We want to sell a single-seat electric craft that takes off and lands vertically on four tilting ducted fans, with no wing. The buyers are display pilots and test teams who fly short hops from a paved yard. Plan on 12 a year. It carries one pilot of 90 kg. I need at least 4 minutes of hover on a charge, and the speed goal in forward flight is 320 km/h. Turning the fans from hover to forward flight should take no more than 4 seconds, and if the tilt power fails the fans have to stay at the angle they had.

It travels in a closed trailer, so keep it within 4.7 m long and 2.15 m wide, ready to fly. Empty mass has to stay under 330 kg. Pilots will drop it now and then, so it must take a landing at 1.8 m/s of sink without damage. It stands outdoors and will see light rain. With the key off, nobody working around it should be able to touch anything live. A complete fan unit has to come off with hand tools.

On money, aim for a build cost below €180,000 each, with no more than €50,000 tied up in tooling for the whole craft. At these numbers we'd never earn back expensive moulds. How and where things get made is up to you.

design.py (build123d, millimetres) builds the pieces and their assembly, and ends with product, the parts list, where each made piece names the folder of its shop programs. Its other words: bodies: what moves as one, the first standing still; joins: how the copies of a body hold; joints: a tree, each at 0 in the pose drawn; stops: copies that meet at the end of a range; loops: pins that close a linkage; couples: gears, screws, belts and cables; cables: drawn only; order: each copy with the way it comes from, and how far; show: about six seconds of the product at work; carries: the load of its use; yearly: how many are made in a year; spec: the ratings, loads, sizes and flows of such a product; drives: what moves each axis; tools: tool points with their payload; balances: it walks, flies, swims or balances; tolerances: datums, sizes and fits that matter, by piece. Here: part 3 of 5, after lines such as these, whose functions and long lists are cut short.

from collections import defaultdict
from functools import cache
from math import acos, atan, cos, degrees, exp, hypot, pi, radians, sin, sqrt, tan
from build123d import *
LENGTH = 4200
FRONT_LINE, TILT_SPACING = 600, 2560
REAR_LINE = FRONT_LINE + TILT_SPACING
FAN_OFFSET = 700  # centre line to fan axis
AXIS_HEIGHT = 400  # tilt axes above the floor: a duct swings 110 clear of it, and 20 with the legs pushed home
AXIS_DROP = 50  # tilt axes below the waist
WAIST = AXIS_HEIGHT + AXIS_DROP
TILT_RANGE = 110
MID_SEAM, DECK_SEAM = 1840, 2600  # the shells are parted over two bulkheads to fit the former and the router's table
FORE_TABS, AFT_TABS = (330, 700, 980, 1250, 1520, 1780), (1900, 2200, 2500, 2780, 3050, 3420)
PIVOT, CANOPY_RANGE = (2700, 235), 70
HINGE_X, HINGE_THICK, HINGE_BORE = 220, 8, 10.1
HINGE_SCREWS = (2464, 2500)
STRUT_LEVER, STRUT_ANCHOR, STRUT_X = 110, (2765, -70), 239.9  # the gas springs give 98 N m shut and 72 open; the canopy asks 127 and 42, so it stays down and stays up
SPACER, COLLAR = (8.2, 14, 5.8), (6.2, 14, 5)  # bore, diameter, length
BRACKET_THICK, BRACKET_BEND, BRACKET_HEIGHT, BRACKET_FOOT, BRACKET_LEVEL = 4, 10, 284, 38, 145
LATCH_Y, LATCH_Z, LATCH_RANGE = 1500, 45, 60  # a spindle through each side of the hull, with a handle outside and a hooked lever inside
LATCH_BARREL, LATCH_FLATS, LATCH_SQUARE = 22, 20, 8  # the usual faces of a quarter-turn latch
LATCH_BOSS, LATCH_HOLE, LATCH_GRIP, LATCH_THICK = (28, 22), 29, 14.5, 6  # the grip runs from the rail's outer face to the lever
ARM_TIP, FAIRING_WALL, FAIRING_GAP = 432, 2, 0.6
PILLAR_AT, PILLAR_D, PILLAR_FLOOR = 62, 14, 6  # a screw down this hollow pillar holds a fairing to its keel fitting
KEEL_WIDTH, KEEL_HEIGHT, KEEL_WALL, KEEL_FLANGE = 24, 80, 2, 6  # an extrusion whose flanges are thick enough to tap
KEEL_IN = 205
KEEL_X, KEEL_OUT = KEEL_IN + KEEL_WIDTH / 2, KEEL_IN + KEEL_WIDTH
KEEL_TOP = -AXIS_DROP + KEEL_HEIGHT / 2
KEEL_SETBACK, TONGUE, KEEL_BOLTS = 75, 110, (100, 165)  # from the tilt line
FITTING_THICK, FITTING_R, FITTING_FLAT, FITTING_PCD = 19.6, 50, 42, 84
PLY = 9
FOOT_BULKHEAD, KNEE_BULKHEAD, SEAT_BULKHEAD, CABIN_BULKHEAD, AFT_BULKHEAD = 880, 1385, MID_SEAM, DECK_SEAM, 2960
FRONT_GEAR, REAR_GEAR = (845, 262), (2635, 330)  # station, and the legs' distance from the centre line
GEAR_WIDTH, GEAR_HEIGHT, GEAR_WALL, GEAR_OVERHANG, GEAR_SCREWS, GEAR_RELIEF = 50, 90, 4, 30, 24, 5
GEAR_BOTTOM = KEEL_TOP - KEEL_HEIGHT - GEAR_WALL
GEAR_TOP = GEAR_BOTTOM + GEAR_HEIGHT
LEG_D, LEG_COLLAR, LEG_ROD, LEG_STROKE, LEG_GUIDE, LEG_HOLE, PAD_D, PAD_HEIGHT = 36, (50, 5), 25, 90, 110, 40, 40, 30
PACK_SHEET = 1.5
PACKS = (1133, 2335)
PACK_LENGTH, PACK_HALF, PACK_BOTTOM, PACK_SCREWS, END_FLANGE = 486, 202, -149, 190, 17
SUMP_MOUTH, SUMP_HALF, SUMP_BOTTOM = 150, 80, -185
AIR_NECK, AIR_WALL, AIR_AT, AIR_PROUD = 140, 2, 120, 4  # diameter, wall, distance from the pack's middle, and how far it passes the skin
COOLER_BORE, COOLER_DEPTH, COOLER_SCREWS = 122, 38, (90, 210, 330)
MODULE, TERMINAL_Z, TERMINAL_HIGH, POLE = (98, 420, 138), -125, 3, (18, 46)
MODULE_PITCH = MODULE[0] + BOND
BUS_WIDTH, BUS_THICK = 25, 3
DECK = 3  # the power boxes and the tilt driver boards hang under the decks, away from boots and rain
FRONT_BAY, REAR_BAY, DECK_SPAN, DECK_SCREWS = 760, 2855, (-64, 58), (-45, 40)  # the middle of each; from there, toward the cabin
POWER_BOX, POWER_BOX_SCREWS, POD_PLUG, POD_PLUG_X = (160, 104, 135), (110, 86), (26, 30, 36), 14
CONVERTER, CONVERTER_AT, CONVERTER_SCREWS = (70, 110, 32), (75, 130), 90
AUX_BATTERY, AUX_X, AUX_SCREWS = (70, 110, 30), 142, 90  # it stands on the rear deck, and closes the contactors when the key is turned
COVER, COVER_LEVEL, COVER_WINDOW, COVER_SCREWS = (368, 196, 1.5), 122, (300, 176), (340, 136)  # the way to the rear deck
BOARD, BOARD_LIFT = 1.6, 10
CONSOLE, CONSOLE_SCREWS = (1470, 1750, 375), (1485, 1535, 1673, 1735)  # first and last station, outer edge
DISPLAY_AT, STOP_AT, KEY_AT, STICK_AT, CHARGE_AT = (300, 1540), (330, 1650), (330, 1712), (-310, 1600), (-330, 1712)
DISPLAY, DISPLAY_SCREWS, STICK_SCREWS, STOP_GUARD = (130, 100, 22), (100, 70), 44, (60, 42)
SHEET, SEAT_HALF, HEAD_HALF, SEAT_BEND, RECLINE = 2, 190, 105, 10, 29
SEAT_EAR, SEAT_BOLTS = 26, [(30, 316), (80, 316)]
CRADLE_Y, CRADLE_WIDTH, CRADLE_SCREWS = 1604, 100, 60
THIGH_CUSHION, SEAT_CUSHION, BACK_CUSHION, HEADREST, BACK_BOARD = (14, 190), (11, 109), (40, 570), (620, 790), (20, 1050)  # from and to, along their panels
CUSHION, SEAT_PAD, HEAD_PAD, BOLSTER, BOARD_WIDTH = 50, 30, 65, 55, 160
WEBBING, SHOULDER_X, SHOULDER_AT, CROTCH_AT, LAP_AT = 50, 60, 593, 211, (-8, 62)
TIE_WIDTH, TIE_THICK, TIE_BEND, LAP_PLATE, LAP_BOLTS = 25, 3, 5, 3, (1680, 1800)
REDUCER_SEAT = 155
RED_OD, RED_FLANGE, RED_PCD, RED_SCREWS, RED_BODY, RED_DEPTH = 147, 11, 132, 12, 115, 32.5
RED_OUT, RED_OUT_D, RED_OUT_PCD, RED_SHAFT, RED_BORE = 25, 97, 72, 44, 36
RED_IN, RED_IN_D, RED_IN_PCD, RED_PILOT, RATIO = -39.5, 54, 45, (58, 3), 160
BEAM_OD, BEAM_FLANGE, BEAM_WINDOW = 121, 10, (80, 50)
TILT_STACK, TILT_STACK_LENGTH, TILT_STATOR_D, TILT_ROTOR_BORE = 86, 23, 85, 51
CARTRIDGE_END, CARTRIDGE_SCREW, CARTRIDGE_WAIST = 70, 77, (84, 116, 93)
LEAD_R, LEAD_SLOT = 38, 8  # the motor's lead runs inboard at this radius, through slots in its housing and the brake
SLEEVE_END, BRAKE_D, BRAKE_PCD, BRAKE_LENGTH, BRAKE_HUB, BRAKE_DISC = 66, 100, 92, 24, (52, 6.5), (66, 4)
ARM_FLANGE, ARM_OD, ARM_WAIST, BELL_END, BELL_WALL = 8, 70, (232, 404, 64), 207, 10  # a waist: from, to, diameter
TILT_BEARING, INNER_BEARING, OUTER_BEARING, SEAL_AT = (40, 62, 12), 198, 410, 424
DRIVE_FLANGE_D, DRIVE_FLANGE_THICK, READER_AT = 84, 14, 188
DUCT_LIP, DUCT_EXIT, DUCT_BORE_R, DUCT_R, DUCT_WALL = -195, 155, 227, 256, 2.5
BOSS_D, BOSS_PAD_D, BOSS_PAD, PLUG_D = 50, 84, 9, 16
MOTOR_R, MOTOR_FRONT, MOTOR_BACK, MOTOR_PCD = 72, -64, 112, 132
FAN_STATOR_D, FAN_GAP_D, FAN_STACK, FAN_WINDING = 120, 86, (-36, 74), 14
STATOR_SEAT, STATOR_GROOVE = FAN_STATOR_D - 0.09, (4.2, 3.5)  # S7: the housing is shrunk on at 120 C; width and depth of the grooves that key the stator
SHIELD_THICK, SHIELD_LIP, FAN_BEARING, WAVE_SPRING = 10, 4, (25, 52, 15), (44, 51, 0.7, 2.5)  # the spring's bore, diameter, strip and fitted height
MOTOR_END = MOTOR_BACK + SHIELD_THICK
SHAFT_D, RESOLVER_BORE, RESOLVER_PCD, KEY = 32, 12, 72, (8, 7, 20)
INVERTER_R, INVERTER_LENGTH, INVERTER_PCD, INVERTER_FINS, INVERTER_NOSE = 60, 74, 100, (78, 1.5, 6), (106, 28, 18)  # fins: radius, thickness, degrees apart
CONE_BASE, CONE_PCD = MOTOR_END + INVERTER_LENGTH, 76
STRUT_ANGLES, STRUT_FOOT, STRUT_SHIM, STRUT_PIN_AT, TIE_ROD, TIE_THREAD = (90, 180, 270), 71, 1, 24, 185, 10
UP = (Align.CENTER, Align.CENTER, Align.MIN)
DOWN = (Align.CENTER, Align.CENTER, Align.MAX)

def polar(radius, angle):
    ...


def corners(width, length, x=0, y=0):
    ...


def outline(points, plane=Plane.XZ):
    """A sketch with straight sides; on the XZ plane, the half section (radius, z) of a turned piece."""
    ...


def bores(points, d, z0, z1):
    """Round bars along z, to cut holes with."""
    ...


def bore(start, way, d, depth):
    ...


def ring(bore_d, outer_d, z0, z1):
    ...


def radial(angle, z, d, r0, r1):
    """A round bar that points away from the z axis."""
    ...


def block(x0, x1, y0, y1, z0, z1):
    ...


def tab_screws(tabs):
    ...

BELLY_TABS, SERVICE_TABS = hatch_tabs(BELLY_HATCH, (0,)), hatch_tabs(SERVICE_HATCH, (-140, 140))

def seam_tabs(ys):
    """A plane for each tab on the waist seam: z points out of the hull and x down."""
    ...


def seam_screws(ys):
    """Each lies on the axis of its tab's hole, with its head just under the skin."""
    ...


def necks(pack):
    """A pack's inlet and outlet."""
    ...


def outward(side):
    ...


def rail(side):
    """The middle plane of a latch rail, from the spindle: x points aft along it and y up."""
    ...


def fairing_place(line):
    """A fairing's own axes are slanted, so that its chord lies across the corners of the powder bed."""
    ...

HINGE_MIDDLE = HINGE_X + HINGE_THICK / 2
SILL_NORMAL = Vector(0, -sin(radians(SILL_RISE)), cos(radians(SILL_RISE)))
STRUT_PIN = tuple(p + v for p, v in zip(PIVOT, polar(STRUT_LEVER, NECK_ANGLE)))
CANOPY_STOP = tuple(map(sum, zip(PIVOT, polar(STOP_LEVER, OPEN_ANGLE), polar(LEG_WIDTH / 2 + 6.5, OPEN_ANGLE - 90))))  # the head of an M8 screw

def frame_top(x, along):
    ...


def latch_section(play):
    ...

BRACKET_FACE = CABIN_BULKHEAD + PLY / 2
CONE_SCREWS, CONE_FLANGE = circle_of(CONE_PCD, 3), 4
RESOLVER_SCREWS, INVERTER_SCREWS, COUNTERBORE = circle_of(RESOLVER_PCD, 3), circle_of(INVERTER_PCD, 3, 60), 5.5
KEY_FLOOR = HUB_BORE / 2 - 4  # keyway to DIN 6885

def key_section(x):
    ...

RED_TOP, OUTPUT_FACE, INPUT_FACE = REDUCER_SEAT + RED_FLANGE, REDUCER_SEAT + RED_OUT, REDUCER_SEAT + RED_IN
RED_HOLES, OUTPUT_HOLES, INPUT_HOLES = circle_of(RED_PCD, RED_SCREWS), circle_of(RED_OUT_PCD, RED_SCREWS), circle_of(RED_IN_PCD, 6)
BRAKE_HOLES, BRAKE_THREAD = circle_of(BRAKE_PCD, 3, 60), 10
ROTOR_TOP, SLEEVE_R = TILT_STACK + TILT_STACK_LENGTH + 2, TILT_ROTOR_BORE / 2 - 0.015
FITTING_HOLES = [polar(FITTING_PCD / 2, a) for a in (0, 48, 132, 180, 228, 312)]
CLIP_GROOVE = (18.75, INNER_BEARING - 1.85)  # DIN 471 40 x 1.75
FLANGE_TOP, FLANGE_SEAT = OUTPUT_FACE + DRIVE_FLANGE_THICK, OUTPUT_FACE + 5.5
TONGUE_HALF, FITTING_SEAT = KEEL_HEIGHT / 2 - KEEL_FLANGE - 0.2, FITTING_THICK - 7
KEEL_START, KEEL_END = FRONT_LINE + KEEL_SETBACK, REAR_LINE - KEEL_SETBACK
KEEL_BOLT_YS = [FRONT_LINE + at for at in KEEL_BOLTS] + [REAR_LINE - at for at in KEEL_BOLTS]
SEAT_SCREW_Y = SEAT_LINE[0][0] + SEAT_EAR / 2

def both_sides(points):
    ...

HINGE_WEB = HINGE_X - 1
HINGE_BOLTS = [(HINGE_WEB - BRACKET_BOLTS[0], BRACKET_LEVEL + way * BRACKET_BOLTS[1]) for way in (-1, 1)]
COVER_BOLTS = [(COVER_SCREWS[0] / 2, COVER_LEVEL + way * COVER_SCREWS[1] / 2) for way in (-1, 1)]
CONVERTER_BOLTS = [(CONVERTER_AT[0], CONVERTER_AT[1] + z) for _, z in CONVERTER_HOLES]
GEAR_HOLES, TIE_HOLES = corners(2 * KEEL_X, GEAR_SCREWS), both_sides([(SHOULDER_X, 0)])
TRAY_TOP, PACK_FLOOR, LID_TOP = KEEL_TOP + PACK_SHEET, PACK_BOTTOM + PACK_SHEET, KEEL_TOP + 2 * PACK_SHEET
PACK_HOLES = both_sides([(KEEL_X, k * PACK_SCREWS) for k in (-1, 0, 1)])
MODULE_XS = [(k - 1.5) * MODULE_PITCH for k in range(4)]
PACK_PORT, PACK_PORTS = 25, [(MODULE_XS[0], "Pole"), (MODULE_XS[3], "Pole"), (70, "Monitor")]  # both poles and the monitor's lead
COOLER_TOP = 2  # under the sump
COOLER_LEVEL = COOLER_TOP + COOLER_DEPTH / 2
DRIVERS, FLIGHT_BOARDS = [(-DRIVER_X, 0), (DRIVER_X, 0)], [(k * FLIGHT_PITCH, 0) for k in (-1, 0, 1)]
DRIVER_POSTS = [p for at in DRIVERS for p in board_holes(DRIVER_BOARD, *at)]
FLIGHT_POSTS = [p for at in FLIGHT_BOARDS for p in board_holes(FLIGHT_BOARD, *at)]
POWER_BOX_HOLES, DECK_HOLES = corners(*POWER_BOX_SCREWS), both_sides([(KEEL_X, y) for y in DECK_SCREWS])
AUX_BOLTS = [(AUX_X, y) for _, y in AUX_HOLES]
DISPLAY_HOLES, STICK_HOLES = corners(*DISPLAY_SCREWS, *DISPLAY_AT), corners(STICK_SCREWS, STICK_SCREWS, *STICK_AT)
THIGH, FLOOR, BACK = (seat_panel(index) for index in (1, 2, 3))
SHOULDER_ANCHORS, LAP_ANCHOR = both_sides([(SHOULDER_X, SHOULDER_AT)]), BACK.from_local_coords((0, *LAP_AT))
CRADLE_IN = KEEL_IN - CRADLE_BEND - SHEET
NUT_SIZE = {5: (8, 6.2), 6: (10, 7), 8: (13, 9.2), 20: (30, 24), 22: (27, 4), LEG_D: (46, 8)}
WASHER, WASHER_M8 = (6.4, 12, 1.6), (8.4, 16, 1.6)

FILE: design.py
def make_rod(d, length):
    with BuildPart() as rod:
        Cylinder(d / 2, length, align=DOWN)
    return rod.part


LATCH_NOSE = -LATCH_GRIP - LATCH_THICK + 0.2


def make_latch_body():
    """It seats on z = 0. The cam inside it, which draws the hook down by 4 as the handle ends its turn, is left out."""
    with BuildPart() as body:
        Cylinder(LATCH_BOSS[0] / 2, LATCH_BOSS[1], align=UP)
        extrude(latch_section(0), amount=0.3 - LATCH_GRIP)
        Cylinder(7.1, 60, mode=Mode.SUBTRACT)
    return body.part


def make_latch_handle():
    """Shut, it trails along the skin."""
    foot = LATCH_BOSS[1] + 0.2
    with BuildPart() as handle:
        with BuildSketch(Plane.XY.offset(foot)):
            Circle(LATCH_BOSS[0] / 2)
        extrude(amount=8)
        with BuildSketch(Plane.XY.offset(foot + 2)):
            SlotCenterPoint((38, 0), (0, 0), 14)
        extrude(amount=6)
        fillet(handle.faces().sort_by(Axis.Z)[-1].edges(), 3)
        add(bores([(0, 0)], 14, -LATCH_GRIP, foot))
        add(block(-LATCH_SQUARE / 2, LATCH_SQUARE / 2, -LATCH_SQUARE / 2, LATCH_SQUARE / 2, LATCH_NOSE, -LATCH_GRIP))
        add(bores([(0, 0)], 6, LATCH_NOSE, LATCH_NOSE + 13), mode=Mode.SUBTRACT)
    return handle.part


COOLER_R, COOLER_GUARD = AIR_NECK / 2 - AIR_WALL - 0.2, 4


def make_cooling_fan_frame():
    """Its inlet lies on z = 0; the rings at its outlet keep fingers out."""
    with BuildPart() as case:
        add(ring(COOLER_BORE, 2 * COOLER_R, 0, COOLER_DEPTH))
        with BuildSketch(Plane.XY.offset(COOLER_DEPTH)):
            for radius in (52.5, 44, 35.5):
                Circle(radius + 0.8)
                Circle(radius - 0.8, mode=Mode.SUBTRACT)
            Circle(27)
            Rectangle(COOLER_BORE + 2, 4)
            Rectangle(4, COOLER_BORE + 2)
        extrude(amount=-COOLER_GUARD)
        add([radial(a, COOLER_DEPTH / 2, 4, COOLER_BORE / 2 - 1, COOLER_R + 1) for a in COOLER_SCREWS], mode=Mode.SUBTRACT)
    return case.part


def make_cooling_fan_rotor():
    with BuildPart() as wheel:
        add(bores([(0, 0)], 54, 0.5, COOLER_DEPTH - COOLER_GUARD - 0.4))
        with PolarLocations(41, 5):
            with Locations((0, 0, 17)):
                Box(34, 38, 1.5, rotation=(45, 0, 0))
    return wheel.part


def make_grommet(bore_d):
    with BuildPart() as grommet:
        with Locations((0, 0, 1), (0, 0, -PACK_SHEET - 1)):
            Cylinder(PACK_PORT / 2 + 1.5, 2)
        fillet(grommet.edges(), 0.8)
        Cylinder(PACK_PORT / 2, PACK_SHEET, align=DOWN)
        Cylinder(bore_d / 2, 20, mode=Mode.SUBTRACT)
    return grommet.part


def make_pole_post():
    """It is screwed on to a module from outside the shut pack; the cable's plug locks on its end."""
    d, length = POLE
    with BuildPart() as post:
        revolve(outline([(0, -10), (3, -10), (3, 0), (d / 2 - 1, 0), (d / 2, 1), (d / 2, length), (0, length)]), Axis.Z)
        with Locations((d / 2, 0, length), (-d / 2, 0, length)):
            Box(2, d, 10, align=DOWN, mode=Mode.SUBTRACT)
    return post.part


def make_reducer_housing():
    with BuildPart() as case:
        with Locations((0, 0, -RED_DEPTH)):
            Cylinder(RED_BODY / 2, RED_DEPTH + RED_OUT - 1, align=UP)
        chamfer(case.edges().filter_by(GeomType.CIRCLE), 0.8)
        Cylinder(RED_OD / 2, RED_FLANGE, align=UP)
        add(bores(RED_HOLES, 5.5, 0, RED_FLANGE) + bores([(0, 0)], RED_OUT_D + 0.9, 2, RED_OUT) + bores([(0, 0)], RED_SHAFT + 0.9, -RED_DEPTH, 2), mode=Mode.SUBTRACT)
    return case.part


def make_reducer_output():
    with BuildPart() as disc:
        add(ring(RED_SHAFT + 0.9, RED_OUT_D, 2.3, RED_OUT))
        add(bores(OUTPUT_HOLES, 5, RED_OUT - 7.5, RED_OUT) + bores([(0, 0)], RED_PILOT[0], RED_OUT - RED_PILOT[1], RED_OUT), mode=Mode.SUBTRACT)
    return disc.part


def make_reducer_input():
    with BuildPart() as shaft:
        add([ring(RED_BORE, RED_SHAFT, RED_IN, RED_OUT + 1), ring(RED_BORE, RED_IN_D, RED_IN, -RED_DEPTH - 0.4)])
        add(bores(INPUT_HOLES, 4, RED_IN, RED_IN + 4.5), mode=Mode.SUBTRACT)
    return shaft.part


def stator(outer_d, gap_d, z0, z1, winding, rim, slots):
    """A lamination stack with the end windings of its coils."""
    with BuildPart() as part:
        add([ring(gap_d, outer_d, z0, z1), ring(gap_d + 2.6, outer_d - 2 * rim, z0 - winding, z1 + winding)])
        for z in (z0 - winding, z1 + winding):
            with Locations((0, 0, z)):
                with PolarLocations((outer_d + gap_d) / 4, slots):
                    Box((outer_d - gap_d) / 2, 1.2, 1.5 * winding, mode=Mode.SUBTRACT)
    return part.part


def rotor(outer_d, bore_d, z0, z1, poles):
    with BuildPart() as part:
        add(ring(bore_d, outer_d, z0, z1))
        with Locations((0, 0, (z0 + z1) / 2)):
            with PolarLocations(outer_d / 2, poles):
                Box(6, 0.8, z1 - z0, mode=Mode.SUBTRACT)
    return part.part


def make_tilt_stator():
    return stator(TILT_STATOR_D, 63, TILT_STACK, TILT_STACK + TILT_STACK_LENGTH, 5.5, 2.2, 18)


def make_tilt_rotor():
    return rotor(61.8, TILT_ROTOR_BORE, TILT_STACK - 2, ROTOR_TOP, 20)


def make_fan_stator():
    """The grooves in its back lie behind three of its teeth."""
    (wide, deep), slots = STATOR_GROOVE, 12
    with BuildPart() as part:
        add(stator(FAN_STATOR_D, FAN_GAP_D, *FAN_STACK, FAN_WINDING, 3, slots).rotate(Axis.Z, 180 / slots))
        add([block(FAN_STATOR_D / 2 - deep, MOTOR_R, -wide / 2, wide / 2, *FAN_STACK).rotate(Axis.Z, a) for a in STRUT_ANGLES], mode=Mode.SUBTRACT)
    return part.part


def make_fan_rotor():
    return rotor(FAN_GAP_D - 2, SHAFT_D, *FAN_STACK, 10)


def make_wave_spring():
    """It is drawn 0.2 higher than it sits."""
    bore_d, outer_d, strip, height = WAVE_SPRING
    sections = []
    for angle in range(5, 360, 10):
        z = (height + 0.2 - strip) * (1 - cos(radians(4 * (angle - 5)))) / 2
        sections.append(Wire.make_polygon([(*polar(d / 2, angle), z + up) for d, up in ((bore_d, 0), (outer_d, 0), (outer_d, strip), (bore_d, strip))]))
    with BuildPart() as spring:
        add(Solid.make_loft(sections))
    return spring.part


BRAKE_BACK, BRAKE_HUB_BACK = CARTRIDGE_END - BRAKE_LENGTH, SLEEVE_END - BRAKE_HUB[1]
DISC_BACK = SLEEVE_END - (BRAKE_HUB[1] + BRAKE_DISC[1]) / 2


def make_brake_body():
    with BuildPart() as body:
        add(ring(BRAKE_HUB[0] + 4, BRAKE_D, BRAKE_BACK, CARTRIDGE_END))
        add(bores([(0, 0)], BRAKE_DISC[0] + 1, DISC_BACK - 0.15, DISC_BACK + BRAKE_DISC[1] + 0.15) + bores(BRAKE_HOLES, 4.3, BRAKE_BACK, CARTRIDGE_END), mode=Mode.SUBTRACT)
        add(block(LEAD_R - 3.5, BRAKE_D, -LEAD_SLOT / 2, LEAD_SLOT / 2, BRAKE_BACK, CARTRIDGE_END), mode=Mode.SUBTRACT)
    return body.part


def brake_spline(play):
    with BuildSketch() as spline:
        Circle(BRAKE_HUB[0] / 2 - 0.8 + play)
        with PolarLocations(BRAKE_HUB[0] / 2 - 0.5, 12):
            Rectangle(3 + 2 * play, 5 + 2 * play)
    return spline.sketch


def make_brake_hub():
    with BuildPart() as hub:
        extrude(Plane.XY.offset(BRAKE_HUB_BACK) * brake_spline(0), amount=BRAKE_HUB[1])
        add(bores([(0, 0)], RED_BORE, BRAKE_HUB_BACK, SLEEVE_END) + bores(INPUT_HOLES, 4.3, BRAKE_HUB_BACK, SLEEVE_END), mode=Mode.SUBTRACT)
    return hub.part


def make_brake_disc():
    """It floats along the hub's spline, and finds its own place in the body."""
    with BuildPart() as disc:
        with BuildSketch(Plane.XY.offset(DISC_BACK)):
            Circle(BRAKE_DISC[0] / 2)
            add(brake_spline(0.03), mode=Mode.SUBTRACT)
        extrude(amount=BRAKE_DISC[1])
    return disc.part


ENCODER_D, READER_LENGTH = 90, 28


def make_encoder_reader():
    with BuildPart() as reader:
        add(radial(0, READER_AT, 12, ENCODER_D / 2 + 0.5, ENCODER_D / 2 + READER_LENGTH - 6))
        add(radial(0, READER_AT, 9, ENCODER_D / 2 + 1, ENCODER_D / 2 + READER_LENGTH))
    return reader.part


def make_circlip():
    with BuildPart() as clip:
        add(ring(2 * CLIP_GROOVE[0], 47, INNER_BEARING - 1.75, INNER_BEARING))
        add(block(0, 30, -3, 3, 0, INNER_BEARING), mode=Mode.SUBTRACT)
    return clip.part


def make_resolver_stator():
    with BuildPart() as case:
        add([ring(33, 52, MOTOR_END + 3, MOTOR_END + 18), ring(46, RESOLVER_PCD + 10, MOTOR_END, MOTOR_END + 3)])
        add(bores(RESOLVER_SCREWS, 4.5, MOTOR_END, MOTOR_END + 3), mode=Mode.SUBTRACT)
    return case.part


def make_key():
    with BuildPart() as key:
        extrude(key_section(KEY_FLOOR), amount=KEY[1])
    return key.part


def make_plug():
    """Its fingers snap behind the duct's wall."""
    r, catch = PLUG_D / 2, -DUCT_WALL - 0.2
    with BuildPart() as plug:
        revolve(outline([(0, 0), (r - 1.1, 0), (r - 1.1, -9), (r - 0.5, -9), (r + 0.4, catch - 0.4), (r + 0.4, catch), (r - 0.05, catch), (r - 0.05, 0), (r + 2, 0), (r, 0.6), (0, 0.8)]), Axis.Z)
        with Locations((0, 0, -0.4)):
            with PolarLocations(r, 6):
                Box(6, 1.8, 9, align=DOWN, mode=Mode.SUBTRACT)
    return plug.part


# A leg stands on z = 0, the floor.
LEG_FOOT, LEG_SEAT = PAD_HEIGHT + LEG_STROKE + 10, WAIST + GEAR_BOTTOM
LEG_TOP = LEG_SEAT + GEAR_HEIGHT + NUT_SIZE[LEG_D][1] + 2


def make_leg_cylinder():
    """Its collar bears under the gear beam. Gas keeps the rod out against its stop under the standing craft, and oil takes the landing."""
    r, (collar, thick), floor = LEG_D / 2, LEG_COLLAR, LEG_FOOT + LEG_GUIDE + LEG_STROKE
    with BuildPart() as cylinder:
        revolve(outline([(LEG_ROD / 2 + 0.03, LEG_FOOT), (r - 1, LEG_FOOT), (r, LEG_FOOT + 1), (r, LEG_SEAT - thick), (collar / 2, LEG_SEAT - thick), (collar / 2, LEG_SEAT),
                         (r, LEG_SEAT), (r, LEG_TOP - 1), (r - 1, LEG_TOP), (0, LEG_TOP), (0, floor), (LEG_ROD / 2 + 0.03, floor)]), Axis.Z)
    return cylinder.part


def make_leg_rod():
    with BuildPart() as rod:
        add(bores([(0, 0)], LEG_ROD, PAD_HEIGHT, LEG_FOOT + LEG_GUIDE))
        add(bores([(0, 0)], 8, PAD_HEIGHT, PAD_HEIGHT + 24), mode=Mode.SUBTRACT)
    return rod.part


def make_landing_pad():
    with BuildPart() as pad:
        Cylinder(PAD_D / 2, PAD_HEIGHT, align=DOWN)
        fillet(pad.edges().sort_by(Axis.Z)[0], 8)
        Cylinder(4, 20, align=UP)
    return pad.part


GAS_LENGTH, GAS_STROKE, GAS_BODY, GAS_EYE = 385, 150, 192, 20


def gas_eye(x, way):
    with BuildPart() as eye:
        with Locations((x, 0, 0)):
            Cylinder(8, 10)
            with Locations((way * (GAS_EYE - 3) / 2, 0, 0)):
                Box(GAS_EYE - 3, 12.8, 10)
            Cylinder(4.05, 10, mode=Mode.SUBTRACT)
        add(bore((x + way * GAS_EYE, 0, 0), (-way, 0, 0), 14.4, 3))
    return eye.part


def make_gas_tube():
    with BuildPart() as tube:
        add(bore((GAS_EYE, 0, 0), (1, 0, 0), 18, GAS_BODY))
        fillet(tube.faces().sort_by(Axis.X)[0].edges(), 3.6)
        fillet(tube.faces().sort_by(Axis.X)[-1].edges(), 1.8)
        with Locations(Location((GAS_EYE + GAS_BODY - 10.8, 0, 0), (0, 90, 0))):
            Torus(9.6, 1.2, mode=Mode.SUBTRACT)
        add(bore((GAS_EYE + 6, 0, 0), (1, 0, 0), 8.2, GAS_BODY), mode=Mode.SUBTRACT)
        add(gas_eye(0, 1))
    return tube.part


def make_gas_rod():
    with BuildPart() as rod:
        add([gas_eye(GAS_LENGTH, -1), bore((GAS_LENGTH - GAS_EYE, 0, 0), (-1, 0, 0), 8, GAS_LENGTH - 2 * GAS_EYE - 8 - GAS_STROKE)])
    return rod.part

def make_race(bore_d, outer_d, width):
    """One ring of a ball bearing, or a seal."""
    with BuildPart() as race:
        add(ring(bore_d, outer_d, 0, width))
        chamfer(race.edges().filter_by(GeomType.CIRCLE), 0.3)
    return race.part


def case(size, holes, d):
    """The housing of an electric unit: it stands on z = 0, with tapped holes in that face."""
    with BuildPart() as unit:
        with BuildSketch():
            RectangleRounded(*size[:2], 5)
        extrude(amount=size[2])
        add(bores(holes, d, 0, 2.4 * d), mode=Mode.SUBTRACT)
    return unit.part


RESOLVER_ROOM = (43, 22)


def make_inverter():
    """A round, finned case; its nose, under the spar fairing, takes the cables."""
    (fin_r, fin, pitch), (reach, width, length) = INVERTER_FINS, INVERTER_NOSE
    with BuildPart() as inverter:
        with BuildSketch(Plane.XY.offset(MOTOR_END)):
            with Locations([Rot(0, 0, a) * Pos(fin_r - 10, 0) for a in range(5 * pitch, 361 - 5 * pitch, pitch)]):
                Rectangle(20, fin)
            with BuildSketch(mode=Mode.PRIVATE) as saddle:
                Circle(MOTOR_R)
                Rectangle(MOTOR_R, 52, align=(Align.MIN, Align.CENTER), mode=Mode.INTERSECT)
            add(saddle.sketch)
            Circle(INVERTER_R)
        extrude(amount=INVERTER_LENGTH)
        add(block(INVERTER_R, reach, -width / 2, width / 2, MOTOR_END, MOTOR_END + length))
        add(bores([(0, 0)], 2 * RESOLVER_ROOM[0], MOTOR_END, MOTOR_END + RESOLVER_ROOM[1]) + bores(CONE_SCREWS, 4, CONE_BASE - 10, CONE_BASE), mode=Mode.SUBTRACT)
        add(bores(INVERTER_SCREWS, 5.5, MOTOR_END, CONE_BASE) + bores(INVERTER_SCREWS, 9.5, CONE_BASE - COUNTERBORE, CONE_BASE), mode=Mode.SUBTRACT)
    return inverter.part


def make_pod_plug():
    """It lies on the face of a power box, on z = 0."""
    width, length, height = POD_PLUG
    with BuildPart() as plug:
        with BuildSketch():
            RectangleRounded(width, height, 4)
        extrude(amount=length)
    return plug.part


def make_battery_module():
    """Air enters by one row of slots in its underside, passes between the cells, and leaves by the other; those ways are left out."""
    width, length, height = MODULE
    with BuildPart() as module:
        Box(width, length, height, align=UP)
        with GridLocations(18, 2 * AIR_AT, 5, 2):
            Box(10, AIR_NECK, 6, align=UP, mode=Mode.SUBTRACT)
        for way in (-1, 1):
            post = Vector(0, way * length / 2, TERMINAL_Z - PACK_FLOOR)
            add(bore(post, (0, way, 0), 22, TERMINAL_HIGH))
            add(bore(post + (0, way * TERMINAL_HIGH, 0), (0, -way, 0), 6, 14), mode=Mode.SUBTRACT)
    return module.part


def make_display():
    with BuildPart() as display:
        add(case(DISPLAY, corners(*DISPLAY_SCREWS), 4))
        with Locations((0, 0, DISPLAY[2])):
            Box(DISPLAY[0] - 16, DISPLAY[1] - 16, 2, mode=Mode.SUBTRACT)
    return display.part


def make_side_stick():
    grip = [(0, 20), (24, 20), (9, 42), (9, 50), (16, 56), (18, 95), (15, 118), (20, 135), (12, 146), (0, 148)]
    with BuildPart() as stick:
        add(case((60, 60, 20), corners(STICK_SCREWS, STICK_SCREWS), 4))
        revolve(outline(grip), Axis.Z)
    return stick.part


def make_panel_switch(head_d, head_height):
    """A 22 mm operator; its contact block screws on from under the panel."""
    with BuildPart() as switch:
        revolve(outline([(0, -DECK - 14), (11, -DECK - 14), (11, 0), (14.5, 0), (14.5, 10), (9, 10), (9, head_height - 12),
                         (head_d / 2, head_height - 12), (head_d / 2, head_height - 4), (head_d / 4, head_height), (0, head_height)]), Axis.Z)
    return switch.part


def make_stop_button():
    """It lies sunk in a guard, so that only a finger from above can press it."""
    d, height = STOP_GUARD
    with BuildPart() as button:
        add(make_panel_switch(40, 34))
        revolve(outline([(11, 0), (d / 2 - 6, 0), (d / 2, 12), (d / 2, height), (d / 2 - 2.5, height), (d / 2 - 2.5, 12), (d / 2 - 7.5, 2), (11, 2)]), Axis.Z)
    return button.part


def make_charge_socket():
    with BuildPart() as socket:
        revolve(outline([(0, -DECK - 14), (11, -DECK - 14), (11, 0), (16, 0), (16, 16), (14, 18), (0, 18)]), Axis.Z)
    return socket.part


def make_contact_block():
    with BuildPart() as contacts:
        with Locations((0, 0, -DECK)):
            Box(30, 40, 42, align=DOWN)
            Cylinder(11, 16, align=DOWN, mode=Mode.SUBTRACT)
    return contacts.part


def strap(points, across=Vector(1, 0, 0)):
    """Webbing through points; across is the way from edge to edge."""
    runs = []
    for a, b in zip(points, points[1:]):
        way = (Vector(b) - Vector(a)).normalized()
        flat = way.cross(across).normalized()
        end = [Vector(a) - way / 2 + across * i * WEBBING / 2 + flat * j for i, j in ((-1, -1), (1, -1), (1, 1), (-1, 1))]
        runs.append(Solid.extrude(Face(Wire.make_polygon(end)), Vector(b) - Vector(a) + way))
    return runs


def make_harness():
    """Five straps on a rotary buckle, each with a steel end plate, and an adjuster on each shoulder strap; it lies on the cushions."""
    half, over, buckle, adjuster, on_back = WEBBING / 2 + 1, CUSHION + 4, 130, (48, 400), BACK.from_local_coords
    with BuildPart() as harness:
        add(bore(on_back((0, buckle, CUSHION + 1)), BACK.z_dir, 76, 18))
        add(strap([THIGH.from_local_coords((0, CROTCH_AT + 18, 2)), *(FLOOR.from_local_coords((0, y, SEAT_PAD + 4)) for y in (8, 105)),
                   on_back((0, BACK_CUSHION[0] - 2, over)), on_back((0, buckle - 20, over + 2))]))
        add(block(-half, half, CROTCH_AT - 12, CROTCH_AT + 21, 0, 3).moved(THIGH.location))
        add(bore(THIGH.from_local_coords((0, CROTCH_AT, 0)), THIGH.z_dir, 5.5, 3), mode=Mode.SUBTRACT)
        for side in (-1, 1):
            x, (along, high) = side * SHOULDER_X, LAP_AT
            add(strap([on_back(p) for p in ((side * 28, buckle + 10, over + 8), (x, BACK_CUSHION[1] - 10, over), (x, SHOULDER_AT - 13, CUSHION - 10), (x, SHOULDER_AT - 12, 2))]))
            add(block(side * adjuster[0] - half - 4, side * adjuster[0] + half + 4, adjuster[1] - 16, adjuster[1] + 16, over - 1, over + 9).moved(BACK.location))
            add(block(x - half, x + half, SHOULDER_AT - 15, SHOULDER_AT + 12, 0, 3).moved(BACK.location))
            add(bore(on_back((x, SHOULDER_AT, 0)), BACK.z_dir, 6.6, 3), mode=Mode.SUBTRACT)
            add(strap([on_back((side * 16, buckle - 4, over + 11)), on_back((side * (CRADLE_IN - 1.5), along, high + 26))], BACK.y_dir))
            add(block(*sorted((side * CRADLE_IN, side * (CRADLE_IN - 3))), along - half - 1, along + half + 1, high - 16, high + 30).moved(BACK.location))
            add(bore(LAP_ANCHOR + (side * CRADLE_IN, 0, 0), (-side, 0, 0), 8.4, 3), mode=Mode.SUBTRACT)
    return harness.part


# ---------------------------------------------------------------- Where every copy goes, and in which order
# Every screw that goes into a tapped hole is set in thread-locking compound; the others have locking nuts.

PLACES, BODIES, JOINS, ORDER = defaultdict(list), defaultdict(list, hull=[]), [], []
JOINTS, STOPS, COUPLES, LOOPS, DRIVES, FEET = [], [], [], [], [], []
HULL_AT, FLIP, BACKWARD = Pos(0, 0, WAIST), Rot(180, 0, 0), (0, 0, -1)
SIDES, LINES = {1: "port", -1: "starboard"}, {FRONT_LINE: "front", REAR_LINE: "rear"}


def frame(origin, x, z):
    return Plane(origin=origin, x_dir=x, z_dir=z).location


def spot(place, point=(0, 0, 0)):
    return [round(v, 4) for v in (place * Pos(*point)).position]


def heading(place, way=(0, 0, 1)):
    return [round(v, 6) for v in ((place * Pos(*way)).position - place.position).normalized()]


def copy_at(name, body, place):
    PLACES[name].append(place)
    BODIES[body].append(f"{name}-{len(PLACES[name])}")
    return BODIES[body][-1]


def put(steps, name, body, *places, way=(0, 0, 1), travel=40):
    """Copies of a piece on a body, and the steps that bring them; way is in the piece's own axes."""
    copies = []
    for place in places:
        if not copies or steps[-1]["from"] != heading(place, way):
            steps.append({"put": [], "from": heading(place, way), "travel": travel})
        copies.append(copy_at(name, body, place))
        steps[-1]["put"].append(copies[-1])
    return copies if len(copies) > 1 else copies[0]


def put_unit(steps, parts, place, way=(0, 0, 1), travel=40):
    """The parts (name, body) of one bought unit."""
    copies = [copy_at(name, body, place) for name, body in parts]
    steps.append({"put": copies, "from": heading(place, way), "travel": travel})
    return copies


def put_group(steps, name, inner, way, travel):
    steps += [{"group": name, "steps": inner}, {"put": ["@" + name], "from": list(way), "travel": travel}]


def pattern(place, points, z, flip=False):
    return [place * Pos(x, y, z) * (FLIP if flip else Pos()) for x, y in points]


def spoke(place, angle, radius, z):
    """A frame on a circle."""
    return place * frame((*polar(radius, angle), z), (0, 0, 1), (*polar(1, angle), 0))


def screws(steps, d, length, body, places):
    return put(steps, f"Screw M{d}x{length}", body, *places, travel=length + 2)


def join(kind, copy, *others):
    JOINS.extend([copy, other, kind] for other in others)


def hinge(name, on, moves, at, axis, **more):
    JOINTS.append({"name": name, "type": "hinge", "on": on, "moves": moves, "at": at, "axis": axis, **more})


def axle_frame(side, line):
    return frame((0, line, AXIS_HEIGHT), (0, 1 if line == FRONT_LINE else -1, 0), (side, 0, 0))


def tube_frame(side, line):
    return frame((0, line, AXIS_HEIGHT), (0, 1, 0), (side, 0, 0))


def pod_frame(side, line):
    return frame((side * FAN_OFFSET, line, AXIS_HEIGHT), (-side, 0, 0), (0, 1, 0))


def deck_frame(line):
    return HULL_AT * (Pos(0, FRONT_BAY, KEEL_TOP) if line == FRONT_LINE else Pos(0, REAR_BAY, KEEL_TOP) * Rot(0, 0, 180))


def corner(side, line):
    return f"{LINES[line]} {SIDES[side]}"


def fit_tilt_drive(steps, side, line):
    """Reducer, motor and brake are built on the bench and slid into the beam; the arm follows with its tube."""
    name, axle, tube = corner(side, line), axle_frame(side, line), tube_frame(side, line)
    pod, spin, outboard = name + " pod", name + " tilt rotor", (side, 0, 0)
    bench, core, cartridge, arm = [], [], [], []
    _, output, wave = put_unit(bench, [("Reducer housing", "hull"), ("Reducer output", pod), ("Reducer input", spin)], axle * Pos(0, 0, REDUCER_SEAT))
    sleeve = put(core, "Rotor sleeve", spin, axle)
    magnets = put(core, "Tilt rotor", spin, axle, way=BACKWARD, travel=50)
    put_group(bench, name + " rotor", core, (-side, 0, 0), 10)
    housing = put(cartridge, "Tilt motor housing", "hull", axle)
    winding = put(cartridge, "Tilt stator", "hull", axle, travel=45)
    put_group(bench, name + " stator", cartridge, (-side, 0, 0), 60)
    put_unit(bench, [("Brake body", "hull"), ("Brake hub", spin), ("Brake disc", spin)], axle, BACKWARD, 10)
    screws(bench, 4, 60, spin, pattern(axle, INPUT_HOLES, BRAKE_HUB_BACK, True))
    screws(bench, 4, 30, "hull", pattern(axle, BRAKE_HOLES, BRAKE_BACK, True))
    flange = put(bench, "Drive flange", pod, tube, travel=10)
    screws(bench, 5, 12, pod, pattern(tube, OUTPUT_HOLES, FLANGE_SEAT))
    scale_ring = put(bench, "Encoder ring", pod, tube, travel=15)
    put_group(steps, name + " drive", bench, outboard, 115)
    screws(steps, 5, 16, "hull", [spoke(axle, 0, BEAM_OD / 2, CARTRIDGE_SCREW)])

    rings = [("Tilt bearing inner ring", pod), ("Tilt bearing outer ring", "hull")]
    shaft = put(arm, "Tilt tube", pod, tube)
    inner = put_unit(arm, rings, axle * Pos(0, 0, INNER_BEARING), BACKWARD, 30)
    put(arm, "Circlip", pod, tube, way=(-1, 0, 0), travel=45)
    bell = put(arm, "Arm housing", "hull", axle, travel=425)
    outer = put_unit(arm, rings, axle * Pos(0, 0, OUTER_BEARING), travel=180)
    seal = put(arm, "Shaft seal", "hull", axle * Pos(0, 0, SEAL_AT), travel=165)
    liner = put(arm, "Cable liner", pod, tube, way=BACKWARD, travel=50)
    put_group(steps, name + " arm", arm, outboard, 150)
    screws(steps, 5, 25, "hull", pattern(axle, RED_HOLES, RED_TOP + ARM_FLANGE))
    put(steps, "Encoder reader", "hull", axle, way=(1, 0, 0), travel=20)
    put(steps, "Keel fitting", "hull", axle * Pos(0, 0, BELL_END), travel=380)
    screws(steps, 5, 20, "hull", pattern(axle, FITTING_HOLES, BELL_END + FITTING_SEAT))

    for pair in ((magnets, sleeve), (winding, housing), (scale_ring, flange), (liner, shaft)):
        join("glue", *pair)
    join("press", shaft, inner[0], outer[0])
    join("press", bell, inner[1], outer[1], seal)
    hinge(name + " tilt", "hull", pod, spot(axle, (0, 0, ARM_TIP)), [-1, 0, 0], range=[0, TILT_RANGE])
    hinge(spin, "hull", spin, spot(axle, (0, 0, TILT_STACK)), [-1, 0, 0])
    COUPLES.append({"follows": spin, "drive": name + " tilt", "ratio": -RATIO, "between": [wave, output], "unit": True})
    DRIVES.append({"joint": name + " tilt", "by": [winding, magnets], "rated": 137, "peak": 372, "speed": 30, "brake": True})


def fit_axle(line):
    steps = []
    put(steps, "Cross beam", "hull", axle_frame(1, line))
    for side in SIDES:
        fit_tilt_drive(steps, side, line)
    return steps


def bolt_keels(ys):
    places = [HULL_AT * frame((side * KEEL_OUT, y, -AXIS_DROP), (0, 1, 0), (side, 0, 0)) for side in SIDES for y in ys]
    screws(ORDER, 8, 35, "hull", places)
    put(ORDER, "Nut M8", "hull", *[place * Pos(0, 0, -KEEL_WIDTH) * FLIP for place in places], travel=17)


def fit_bulkhead(name, y, *glued):
    place = HULL_AT * frame((0, y + PLY / 2, 0), (1, 0, 0), (0, -1, 0))
    board = put(ORDER, name + " bulkhead", "hull", place, way=BACKWARD, travel=KEEL_END - y + 10)
    join("glue", board, *glued)
    return board


def fit_gear_beam(name, gear):
    place = HULL_AT * Pos(0, gear[0], GEAR_BOTTOM)
    put(ORDER, name + " gear beam", "hull", place, way=(0, 1, 0), travel=KEEL_END - gear[0] + GEAR_WIDTH)
    put(ORDER, "Gear shim", "hull", *pattern(place, both_sides([(KEEL_X, 0)]), GEAR_WALL + KEEL_HEIGHT), way=(0, 1, 0), travel=GEAR_WIDTH + 5)
    screws(ORDER, 6, 12, "hull", pattern(place, GEAR_HOLES, 0, True) + pattern(place, GEAR_HOLES, GEAR_HEIGHT))


def fit_frame():
    """The gear beams and the latch rails set the stations of the bulkheads, which are glued when all are on."""
    ORDER.extend(fit_axle(FRONT_LINE))
    keels = put(ORDER, "Keel beam", "hull", *[HULL_AT * Pos(side * KEEL_X, 0, -AXIS_DROP) for side in SIDES], way=(0, 1, 0), travel=TONGUE + 5)
    bolt_keels(KEEL_BOLT_YS[:2])
    fit_gear_beam("Front", FRONT_GEAR)
    fit_bulkhead("Foot", FOOT_BULKHEAD, *keels)
    knee = fit_bulkhead("Knee", KNEE_BULKHEAD, *keels)
    rails = put(ORDER, "Latch rail", "hull", *[HULL_AT * rail(side).location * Pos(0, 0, -PLY / 2) for side in SIDES], way=(1, 0, 0), travel=15)
    join("glue", knee, *rails)
    fit_bulkhead("Seat", SEAT_BULKHEAD, *keels, *rails)
    fit_bulkhead("Cabin", CABIN_BULKHEAD, *keels)
    fit_gear_beam("Rear", REAR_GEAR)
    fit_bulkhead("Aft", AFT_BULKHEAD, *keels)
    put_group(ORDER, "rear axle", fit_axle(REAR_LINE), (0, 1, 0), TONGUE + 5)
    bolt_keels(KEEL_BOLT_YS[2:])


def pack_frame(line):
    """y points toward the pack's poles and its power box."""
    return HULL_AT * (Pos(0, PACKS[0], 0) * Rot(0, 0, 180) if line == FRONT_LINE else Pos(0, PACKS[1], 0))


def neck_frame(line, end):
    """The inlet (end 0) or the outlet of a pack."""
    return HULL_AT * frame((*necks(PACKS[line == REAR_LINE])[end], SUMP_BOTTOM), (0, 1, 0), BACKWARD)


def fit_pack(line):
    """Four modules in series, bonded into a case that hangs between the keel beams. Their contactors are open, so nothing is live."""
    name, place, steps, cells = LINES[line], pack_frame(line), [], []
    tray = put(steps, "Battery tray", "hull", place)
    walls = [put(steps, wall, "hull", place * Rot(0, 0, turn), way=(0, 1, 0), travel=25) for wall, turn in (("Pole wall", 0), ("End wall", 180))]
    baffle = put(steps, "Sump baffle", "hull", place * frame((0, PACK_SHEET / 2, 0), (1, 0, 0), (0, -1, 0)), way=(0, 1, 0), travel=180)
    pipes = [put(steps, f"{name.capitalize()} {neck}", "hull", neck_frame(line, end), travel=10) for end, neck in enumerate(("inlet", "outlet"))]
    join("weld", tray, *walls, baffle, *pipes)

    def terminal(x, way):
        return place * frame((x, way * (MODULE[1] / 2 + TERMINAL_HIGH), TERMINAL_Z), (1, 0, 0), (0, way, 0))
    modules = [put(cells, "Battery module", "hull", place * Pos(x, 0, PACK_FLOOR), way=(1, 0, 0), travel=10) for x in MODULE_XS]
    put(cells, "Bus bar", "hull", terminal(-MODULE_PITCH, -1), terminal(MODULE_PITCH, -1), terminal(0, 1), travel=25)
    screws(cells, 6, 12, "hull", [terminal(x, way) * Pos(0, 0, BUS_THICK) for way, xs in ((-1, MODULE_XS), (1, MODULE_XS[1:3])) for x in xs])
    put_group(steps, name + " modules", cells, (0, 0, 1), 160)
    for pair in (*zip(modules, modules[1:]), (tray, modules[0]), (tray, modules[3]), (baffle, modules[1]), (baffle, modules[2])):
        join("glue", *pair)
    join("glue", put(steps, "Battery lid", "hull", place * Pos(0, 0, TRAY_TOP), travel=10), tray, *walls)
    for x, lead in PACK_PORTS:
        put(steps, f"{lead} grommet", "hull", place * frame((x, PACK_LENGTH / 2, TERMINAL_Z), (1, 0, 0), (0, 1, 0)), travel=8)
    outlet, fan = neck_frame(line, 1), name + " pack fan"
    put_unit(steps, [("Cooling fan frame", "hull"), ("Cooling fan rotor", fan)], outlet * Pos(0, 0, COOLER_TOP), travel=90)
    put(steps, "Button screw", "hull", *[spoke(outlet, a, AIR_NECK / 2, COOLER_LEVEL) for a in COOLER_SCREWS], travel=10)
    hinge(fan, "hull", fan, spot(outlet), heading(outlet))
    put_group(ORDER, name + " pack", steps, (0, 0, 1), 380)
    screws(ORDER, 5, 10, "hull", pattern(place, PACK_HOLES, LID_TOP))
    put(ORDER, "Pole post", "hull", terminal(MODULE_XS[0], 1), terminal(MODULE_XS[3], 1), travel=130)


def under_deck(line):
    """From the top of a deck, with z pointing down."""
    return deck_frame(line) * Pos(0, 0, DECK) * Rot(0, 180, 0)


def fit_deck(line):
    steps, place, under, rear = [], deck_frame(line), under_deck(line), line == REAR_LINE
    boards = [("Tilt driver board", under, DRIVERS, DRIVER_POSTS)] + [("Flight board", place, FLIGHT_BOARDS, FLIGHT_POSTS)] * rear
    deck = put(steps, "Rear deck" if rear else "Front deck", "hull", place)
    for _, face, _, posts in boards:
        join("press", deck, *put(steps, "Standoff", "hull", *pattern(face, posts, 0), way=BACKWARD, travel=12))
    plugs = [place * frame((side * POD_PLUG_X, -POWER_BOX[1] / 2, -AXIS_DROP - KEEL_TOP), (1, 0, 0), (0, -1, 0)) for side in SIDES]
    steps.append({"put": [copy_at("Power box", "hull", under * Pos(0, 0, DECK)), *[copy_at("Pod plug", "hull", plug) for plug in plugs]], "from": [0, 0, -1], "travel": 10})
    screws(steps, 5, 10, "hull", pattern(place, POWER_BOX_HOLES, DECK))
    if rear:
        put(steps, "Auxiliary battery", "hull", place * Pos(AUX_X, 0, DECK), travel=10)
        screws(steps, 5, 10, "hull", pattern(place, AUX_BOLTS, 0, True))
    for board, face, middles, posts in boards:
        put(steps, board, "hull", *pattern(face, middles, BOARD_LIFT), travel=10)
        screws(steps, 3, 6, "hull", pattern(face, posts, BOARD_LIFT + BOARD))
    put_group(ORDER, LINES[line] + " deck", steps, (0, 0, 1), 480 if rear else 240)
    screws(ORDER, 5, 8, "hull", pattern(place, DECK_HOLES, DECK))


def fit_legs():
    for line, gear in zip(LINES, (FRONT_GEAR, REAR_GEAR)):
        for side in SIDES:
            leg, place = corner(side, line) + " leg", Pos(side * gear[1], gear[0], 0)
            put_unit(ORDER, [("Leg cylinder", "hull"), ("Leg rod", leg)], place, BACKWARD, GEAR_HEIGHT + 15)
            put(ORDER, "Leg nut", "hull", place * Pos(0, 0, LEG_SEAT + GEAR_HEIGHT), travel=15)
            JOINTS.append({"name": leg, "type": "slide", "on": "hull", "moves": leg, "at": spot(place, (0, 0, LEG_FOOT)), "axis": [0, 0, 1], "range": [0, LEG_STROKE], "holds_by": "load"})
            FEET.append((leg, place * Pos(0, 0, PAD_HEIGHT)))


def fit_harness_anchors():
    for side in SIDES:
        put(ORDER, "Lap plate", "hull", HULL_AT * frame((side * (KEEL_IN - LAP_PLATE / 2) - LAP_PLATE / 2, 0, 0), (0, 1, 0), (1, 0, 0)), way=(0, 0, -side), travel=10)
    bolts = [HULL_AT * frame((side * (KEEL_IN - LAP_PLATE), y, -AXIS_DROP), (0, 1, 0), (-side, 0, 0)) for side in SIDES for y in LAP_BOLTS]
    outside = [bolt * Pos(0, 0, -LAP_PLATE - KEEL_WIDTH) * FLIP for bolt in bolts]
    put(ORDER, "Lap sleeve", "hull", *[place * Pos(0, 0, -KEEL_WIDTH) for place in outside], travel=KEEL_WIDTH + 2)
    screws(ORDER, 8, 40, "hull", bolts)
    put(ORDER, "Washer M8", "hull", *outside, travel=17)
    put(ORDER, "Nut M8", "hull", *[place * Pos(0, 0, WASHER_M8[2]) for place in outside], travel=17)
    put(ORDER, "Harness tie", "hull", *pattern(HULL_AT, TIE_HOLES, 0), way=(0, -1, 0), travel=70)
    beam = HULL_AT * Pos(0, REAR_GEAR[0], 0)
    screws(ORDER, 6, 18, "hull", pattern(beam, TIE_HOLES, GEAR_TOP + TIE_THICK))
    put(ORDER, "Washer M6", "hull", *pattern(beam, TIE_HOLES, GEAR_TOP - GEAR_WALL, True), travel=GEAR_HEIGHT)
    put(ORDER, "Nut M6", "hull", *pattern(beam, TIE_HOLES, GEAR_TOP - GEAR_WALL - WASHER[2], True), travel=GEAR_HEIGHT)


def on_cabin_bulkhead(points, way, off=0.0):
    """Frames on the aft (way 1) or the forward face of the cabin bulkhead, with z pointing away from it."""
    return [HULL_AT * frame((x, CABIN_BULKHEAD + way * (PLY / 2 + off), z), (1, 0, 0), (0, way, 0)) for x, z in both_sides(points)]


def fit_hinge(side):
    def across(x, at):
        return HULL_AT * frame((side * x, *at), (0, 1, 0), (side, 0, 0))
    name, arm_face = SIDES[side], HINGE_X + HINGE_THICK
    place = HULL_AT * frame((side * HINGE_MIDDLE - HINGE_THICK / 2, *PIVOT), (0, 1, 0), (1, 0, 0))
    stop = put(ORDER, "Screw M8x16", "hull", across(HINGE_WEB, CANOPY_STOP), travel=18)
    put(ORDER, "Nut M8", "hull", across(HINGE_WEB - BRACKET_THICK, CANOPY_STOP) * FLIP, travel=15)
    arm = put(ORDER, "Hinge arm", "canopy", place, way=(-1, 0.05, 0), travel=150)
    STOPS.append({"joint": "canopy", "at": CANOPY_RANGE, "between": [arm, stop]})
    put(ORDER, "Shoulder screw 10x10", "hull", across(HINGE_WEB, PIVOT), travel=25)
    put(ORDER, "Nut M8", "hull", across(HINGE_WEB - BRACKET_THICK, PIVOT) * FLIP, travel=12)
    put(ORDER, "Collar", "canopy", across(arm_face, STRUT_PIN), travel=10)
    put(ORDER, "Spacer", "hull", across(KEEL_OUT, STRUT_ANCHOR), travel=10)
    run = Vector(0, *STRUT_ANCHOR) - Vector(0, *STRUT_PIN)
    top, foot = (HULL_AT * frame((side * STRUT_X, *at), run, (side, 0, 0)) for at in (STRUT_PIN, STRUT_ANCHOR))
    ORDER.append({"put": [copy_at("Gas spring tube", name + " gas tube", top), copy_at("Gas spring rod", name + " gas rod", foot * Pos(-GAS_LENGTH, 0, 0))], "from": [side, 0, 0], "travel": 30})
    put(ORDER, "Shoulder screw 8x12", "canopy", across(arm_face + COLLAR[2], STRUT_PIN), travel=30)
    put(ORDER, "Shoulder screw 8x40", "hull", across(KEEL_IN, STRUT_ANCHOR), travel=55)
    put(ORDER, "Washer M6", "hull", across(KEEL_IN, STRUT_ANCHOR) * FLIP, travel=13)
    put(ORDER, "Nut M6", "hull", across(KEEL_IN - WASHER[2], STRUT_ANCHOR) * FLIP, travel=12)
    hinge(name + " strut swing", "canopy", name + " gas tube", spot(top), [1, 0, 0])
    JOINTS.append({"name": name + " strut stroke", "type": "slide", "on": name + " gas tube", "moves": name + " gas rod", "at": spot(foot), "axis": heading(foot, (1, 0, 0)),
                   "range": [round(GAS_LENGTH - GAS_STROKE - run.length, 1), round(GAS_LENGTH - run.length, 1)]})
    LOOPS.append({"between": [name + " gas rod", "hull"], "at": spot(foot), "axis": [1, 0, 0]})


def fit_cabin_bulkhead():
    steps, face = [], HULL_AT * frame((0, CABIN_BULKHEAD - PLY / 2, 0), (1, 0, 0), (0, -1, 0))
    put(ORDER, "Wood insert", "hull", *on_cabin_bulkhead(SEAT_BOLTS + COVER_BOLTS, 1), travel=10)
    for side, name in SIDES.items():
        put(ORDER, name.capitalize() + " hinge bracket", "hull", HULL_AT * Pos(side * HINGE_WEB, BRACKET_FACE, BRACKET_LEVEL) * Rot(0, 90 - 90 * side, 0), way=(0, 1, 0))
    put(ORDER, "Washer M6", "hull", *on_cabin_bulkhead(HINGE_BOLTS, -1), travel=5)
    screws(ORDER, 6, 25, "hull", on_cabin_bulkhead(HINGE_BOLTS, -1, WASHER[2]))
    put(ORDER, "Nut M6", "hull", *on_cabin_bulkhead(HINGE_BOLTS, 1, BRACKET_THICK), travel=15)
    hinge("canopy", "hull", "canopy", spot(HULL_AT, (0, *PIVOT)), [-1, 0, 0], range=[0, CANOPY_RANGE], after={f"{name} latch": LATCH_RANGE for name in SIDES.values()},
          holds_by="hand")  # a hand only swings it: the gas springs hold it up against its stops
    for side in SIDES:
        fit_hinge(side)
    put(steps, "Service cover", "hull", face)
    put(steps, "Converter", "hull", *on_cabin_bulkhead([CONVERTER_AT], 1, -PLY))
    screws(steps, 5, 10, "hull", on_cabin_bulkhead(CONVERTER_BOLTS, -1, COVER[2]))
    put_group(ORDER, "service cover", steps, (0, -1, 0), 45)
    screws(ORDER, 5, 10, "hull", on_cabin_bulkhead(COVER_BOLTS, -1, COVER[2]))


def fit_seat():
    steps, back, thigh = [], HULL_AT * BACK.location, HULL_AT * THIGH.location
    put(ORDER, "Seat cradle", "hull", HULL_AT * Pos(0, CRADLE_Y, 0), travel=230)
    screws(ORDER, 5, 10, "hull", pattern(HULL_AT, corners(2 * KEEL_X, CRADLE_SCREWS, 0, CRADLE_Y), KEEL_TOP + SHEET))
    pan = put(steps, "Seat pan", "hull", HULL_AT)
    join("glue", pan, put(steps, "Back board", "hull", back * Pos(0, 0, -SHEET - PLY), way=BACKWARD, travel=10),
         put(steps, "Seat cushion", "hull", HULL_AT * FLOOR.location), put(steps, "Back cushion", "hull", back))
    put(steps, "Harness", "hull", HULL_AT, travel=150)
    screws(steps, 5, 12, "hull", [thigh * Pos(0, CROTCH_AT, 3)])
    put(steps, "Nut M5", "hull", thigh * Pos(0, CROTCH_AT, -SHEET) * FLIP, travel=12)
    join("glue", pan, put(steps, "Thigh cushion", "hull", thigh), put(steps, "Headrest", "hull", back))
    put_group(ORDER, "seat", steps, (0, 0, 1), 250)
    screws(ORDER, 5, 10, "hull", pattern(HULL_AT, both_sides([(KEEL_X, SEAT_SCREW_Y)]), KEEL_TOP + SHEET))
    screws(ORDER, 5, 10, "hull", on_cabin_bulkhead(SEAT_BOLTS, -1, SHEET))
    screws(ORDER, 6, 30, "hull", pattern(back, SHOULDER_ANCHORS, 3))
    put(ORDER, "Nut M6", "hull", *pattern(back, SHOULDER_ANCHORS, -SHEET - PLY - TIE_THICK, True), travel=15)
    anchors = [HULL_AT * frame(LAP_ANCHOR + (side * CRADLE_IN, 0, 0), (0, 1, 0), (-side, 0, 0)) for side in SIDES]
    screws(ORDER, 8, 20, "hull", [place * Pos(0, 0, 3) for place in anchors])
    put(ORDER, "Nut M8", "hull", *[place * Pos(0, 0, -SHEET - LAP_PLATE) * FLIP for place in anchors], travel=14)


def fit_consoles():
    under, controls = HULL_AT * Pos(0, 0, KEEL_TOP), {1: [("Stop button", STOP_AT), ("Key switch", KEY_AT)], -1: [("Charge socket", CHARGE_AT)]}
    for side, unit, at, holes in ((1, "Display", DISPLAY_AT, DISPLAY_HOLES), (-1, "Side stick", STICK_AT, STICK_HOLES)):
        steps = []
        put(steps, SIDES[side].capitalize() + " console", "hull", under)
        put(steps, unit, "hull", under * Pos(*at, DECK))
        screws(steps, 4, 12, "hull", pattern(under, holes, 0, True))
        for control, where in controls[side]:
            put(steps, control, "hull", under * Pos(*where, DECK))
            put(steps, "Contact block" if side > 0 else "Panel nut", "hull", under * Pos(*where, DECK if side > 0 else -NUT_SIZE[22][1]), way=BACKWARD, travel=25)
        put_group(ORDER, SIDES[side] + " console", steps, (0, 0, 1), 80)
        screws(ORDER, 5, 10, "hull", pattern(under, [(side * KEEL_X, y) for y in CONSOLE_SCREWS], DECK))


def fit_skin():
    """The upper shells are bonded to the frame. All below the waist is screwed on, so that an axle can be drawn off the keel beams and lowered."""
    ribs, upper = [f"{name} bulkhead-1" for name in ("Foot", "Knee", "Seat", "Cabin", "Aft")], []
    for name, carried, first, last in (("Upper fore shell", ribs[:3], 0, MID_SEAM), ("Upper middle shell", ribs[2:3], MID_SEAM, DECK_SEAM), ("Upper aft shell", ribs[3:], DECK_SEAM, LENGTH)):
        steps, tabs = [], seam_tabs([y for y in FORE_TABS + AFT_TABS if first < y < last])
        upper.append(put(steps, name, "hull", HULL_AT))
        join("glue", upper[-1], *carried, *put(steps, "Seam tab", "hull", *[HULL_AT * tab.location for tab in tabs], way=BACKWARD, travel=10))
        put_group(ORDER, name.lower(), steps, (0, 0, 1), 420)
    join("glue", upper[1], *upper[::2])
    for name, shell in zip(("Nose cap", "Tail cone"), upper[::2]):
        join("glue", put(ORDER, name, "hull", HULL_AT, way=BACKWARD, travel=150), shell)
    sill_frame = put(ORDER, "Sill frame", "hull", HULL_AT)
    join("glue", sill_frame, *upper[:2], *ribs[:3], "Latch rail-1", "Latch rail-2", put(ORDER, "Canopy seal", "hull", HULL_AT))
    for name, ys, hatch, tabs in (("Lower fore shell", FORE_TABS, "Belly hatch", BELLY_TABS), ("Lower aft shell", AFT_TABS, "Service hatch", SERVICE_TABS)):
        steps = []
        shell = put(steps, name, "hull", HULL_AT)
        join("glue", shell, *put(steps, "Hatch tab", "hull", *[HULL_AT * tab.location for tab in tabs], way=BACKWARD, travel=10))
        put_group(ORDER, name.lower(), steps, BACKWARD, WAIST)
        put(ORDER, "Countersunk screw", "hull", *[HULL_AT * at for at in seam_screws(ys)], travel=12)
        put(ORDER, hatch, "hull", HULL_AT, way=BACKWARD, travel=180)
        put(ORDER, "Countersunk screw", "hull", *[HULL_AT * at for at in tab_screws(tabs)], travel=12)
    for leg, foot in FEET:
        put(ORDER, "Landing pad", leg, foot, way=BACKWARD, travel=25)
    for line in LINES:
        for side in SIDES:
            put(ORDER, corner(side, line).capitalize() + " fairing", "hull", HULL_AT * fairing_place(line), way=(side, 0, 0), travel=400)
            put(ORDER, "Screw M5x16", "hull", axle_frame(side, line) * Pos(PILLAR_AT, 0, BELL_END + FITTING_THICK + PILLAR_FLOOR), travel=220)


def fit_canopy():
    rim = put(ORDER, "Canopy frame", "canopy", HULL_AT)
    screws(ORDER, 5, 16, "canopy", [HULL_AT * frame(frame_top(side * HINGE_MIDDLE, along), (1, 0, 0), SILL_NORMAL) for side in SIDES for along in HINGE_SCREWS])
    for side, name in SIDES.items():
        latch, middle = name + " latch", HULL_AT * rail(side).location
        seat = HULL_AT * frame(rail(side).origin + outward(side) * PLY / 2, rail(side).x_dir, outward(side))
        pair, inside = put_unit(ORDER, [("Latch body", "hull"), ("Latch handle", latch)], seat, travel=50), seat * Pos(0, 0, -LATCH_GRIP - LATCH_THICK) * FLIP
        put(ORDER, "Panel nut", "hull", seat * Pos(0, 0, -PLY) * FLIP, travel=20)
        put(ORDER, "Latch lever", latch, middle * Pos(0, 0, side * (PLY / 2 - LATCH_GRIP - LATCH_THICK / 2) - LATCH_THICK / 2), way=(0, 0, -side))
        ORDER[-1] = {"put": ORDER[-1]["put"], "path": [[round(14 * v, 3) for v in ORDER[-1]["from"]], [0, 0, 150]]}
        put(ORDER, "Washer M6", latch, inside, travel=120)
        put(ORDER, "Screw M6x12", latch, inside * Pos(0, 0, WASHER[2]), travel=120)
        hinge(latch, "hull", latch, spot(seat), heading(middle), range=[0, LATCH_RANGE], holds_by=pair)
    join("glue", put(ORDER, "Canopy", "canopy", HULL_AT, travel=100), rim)
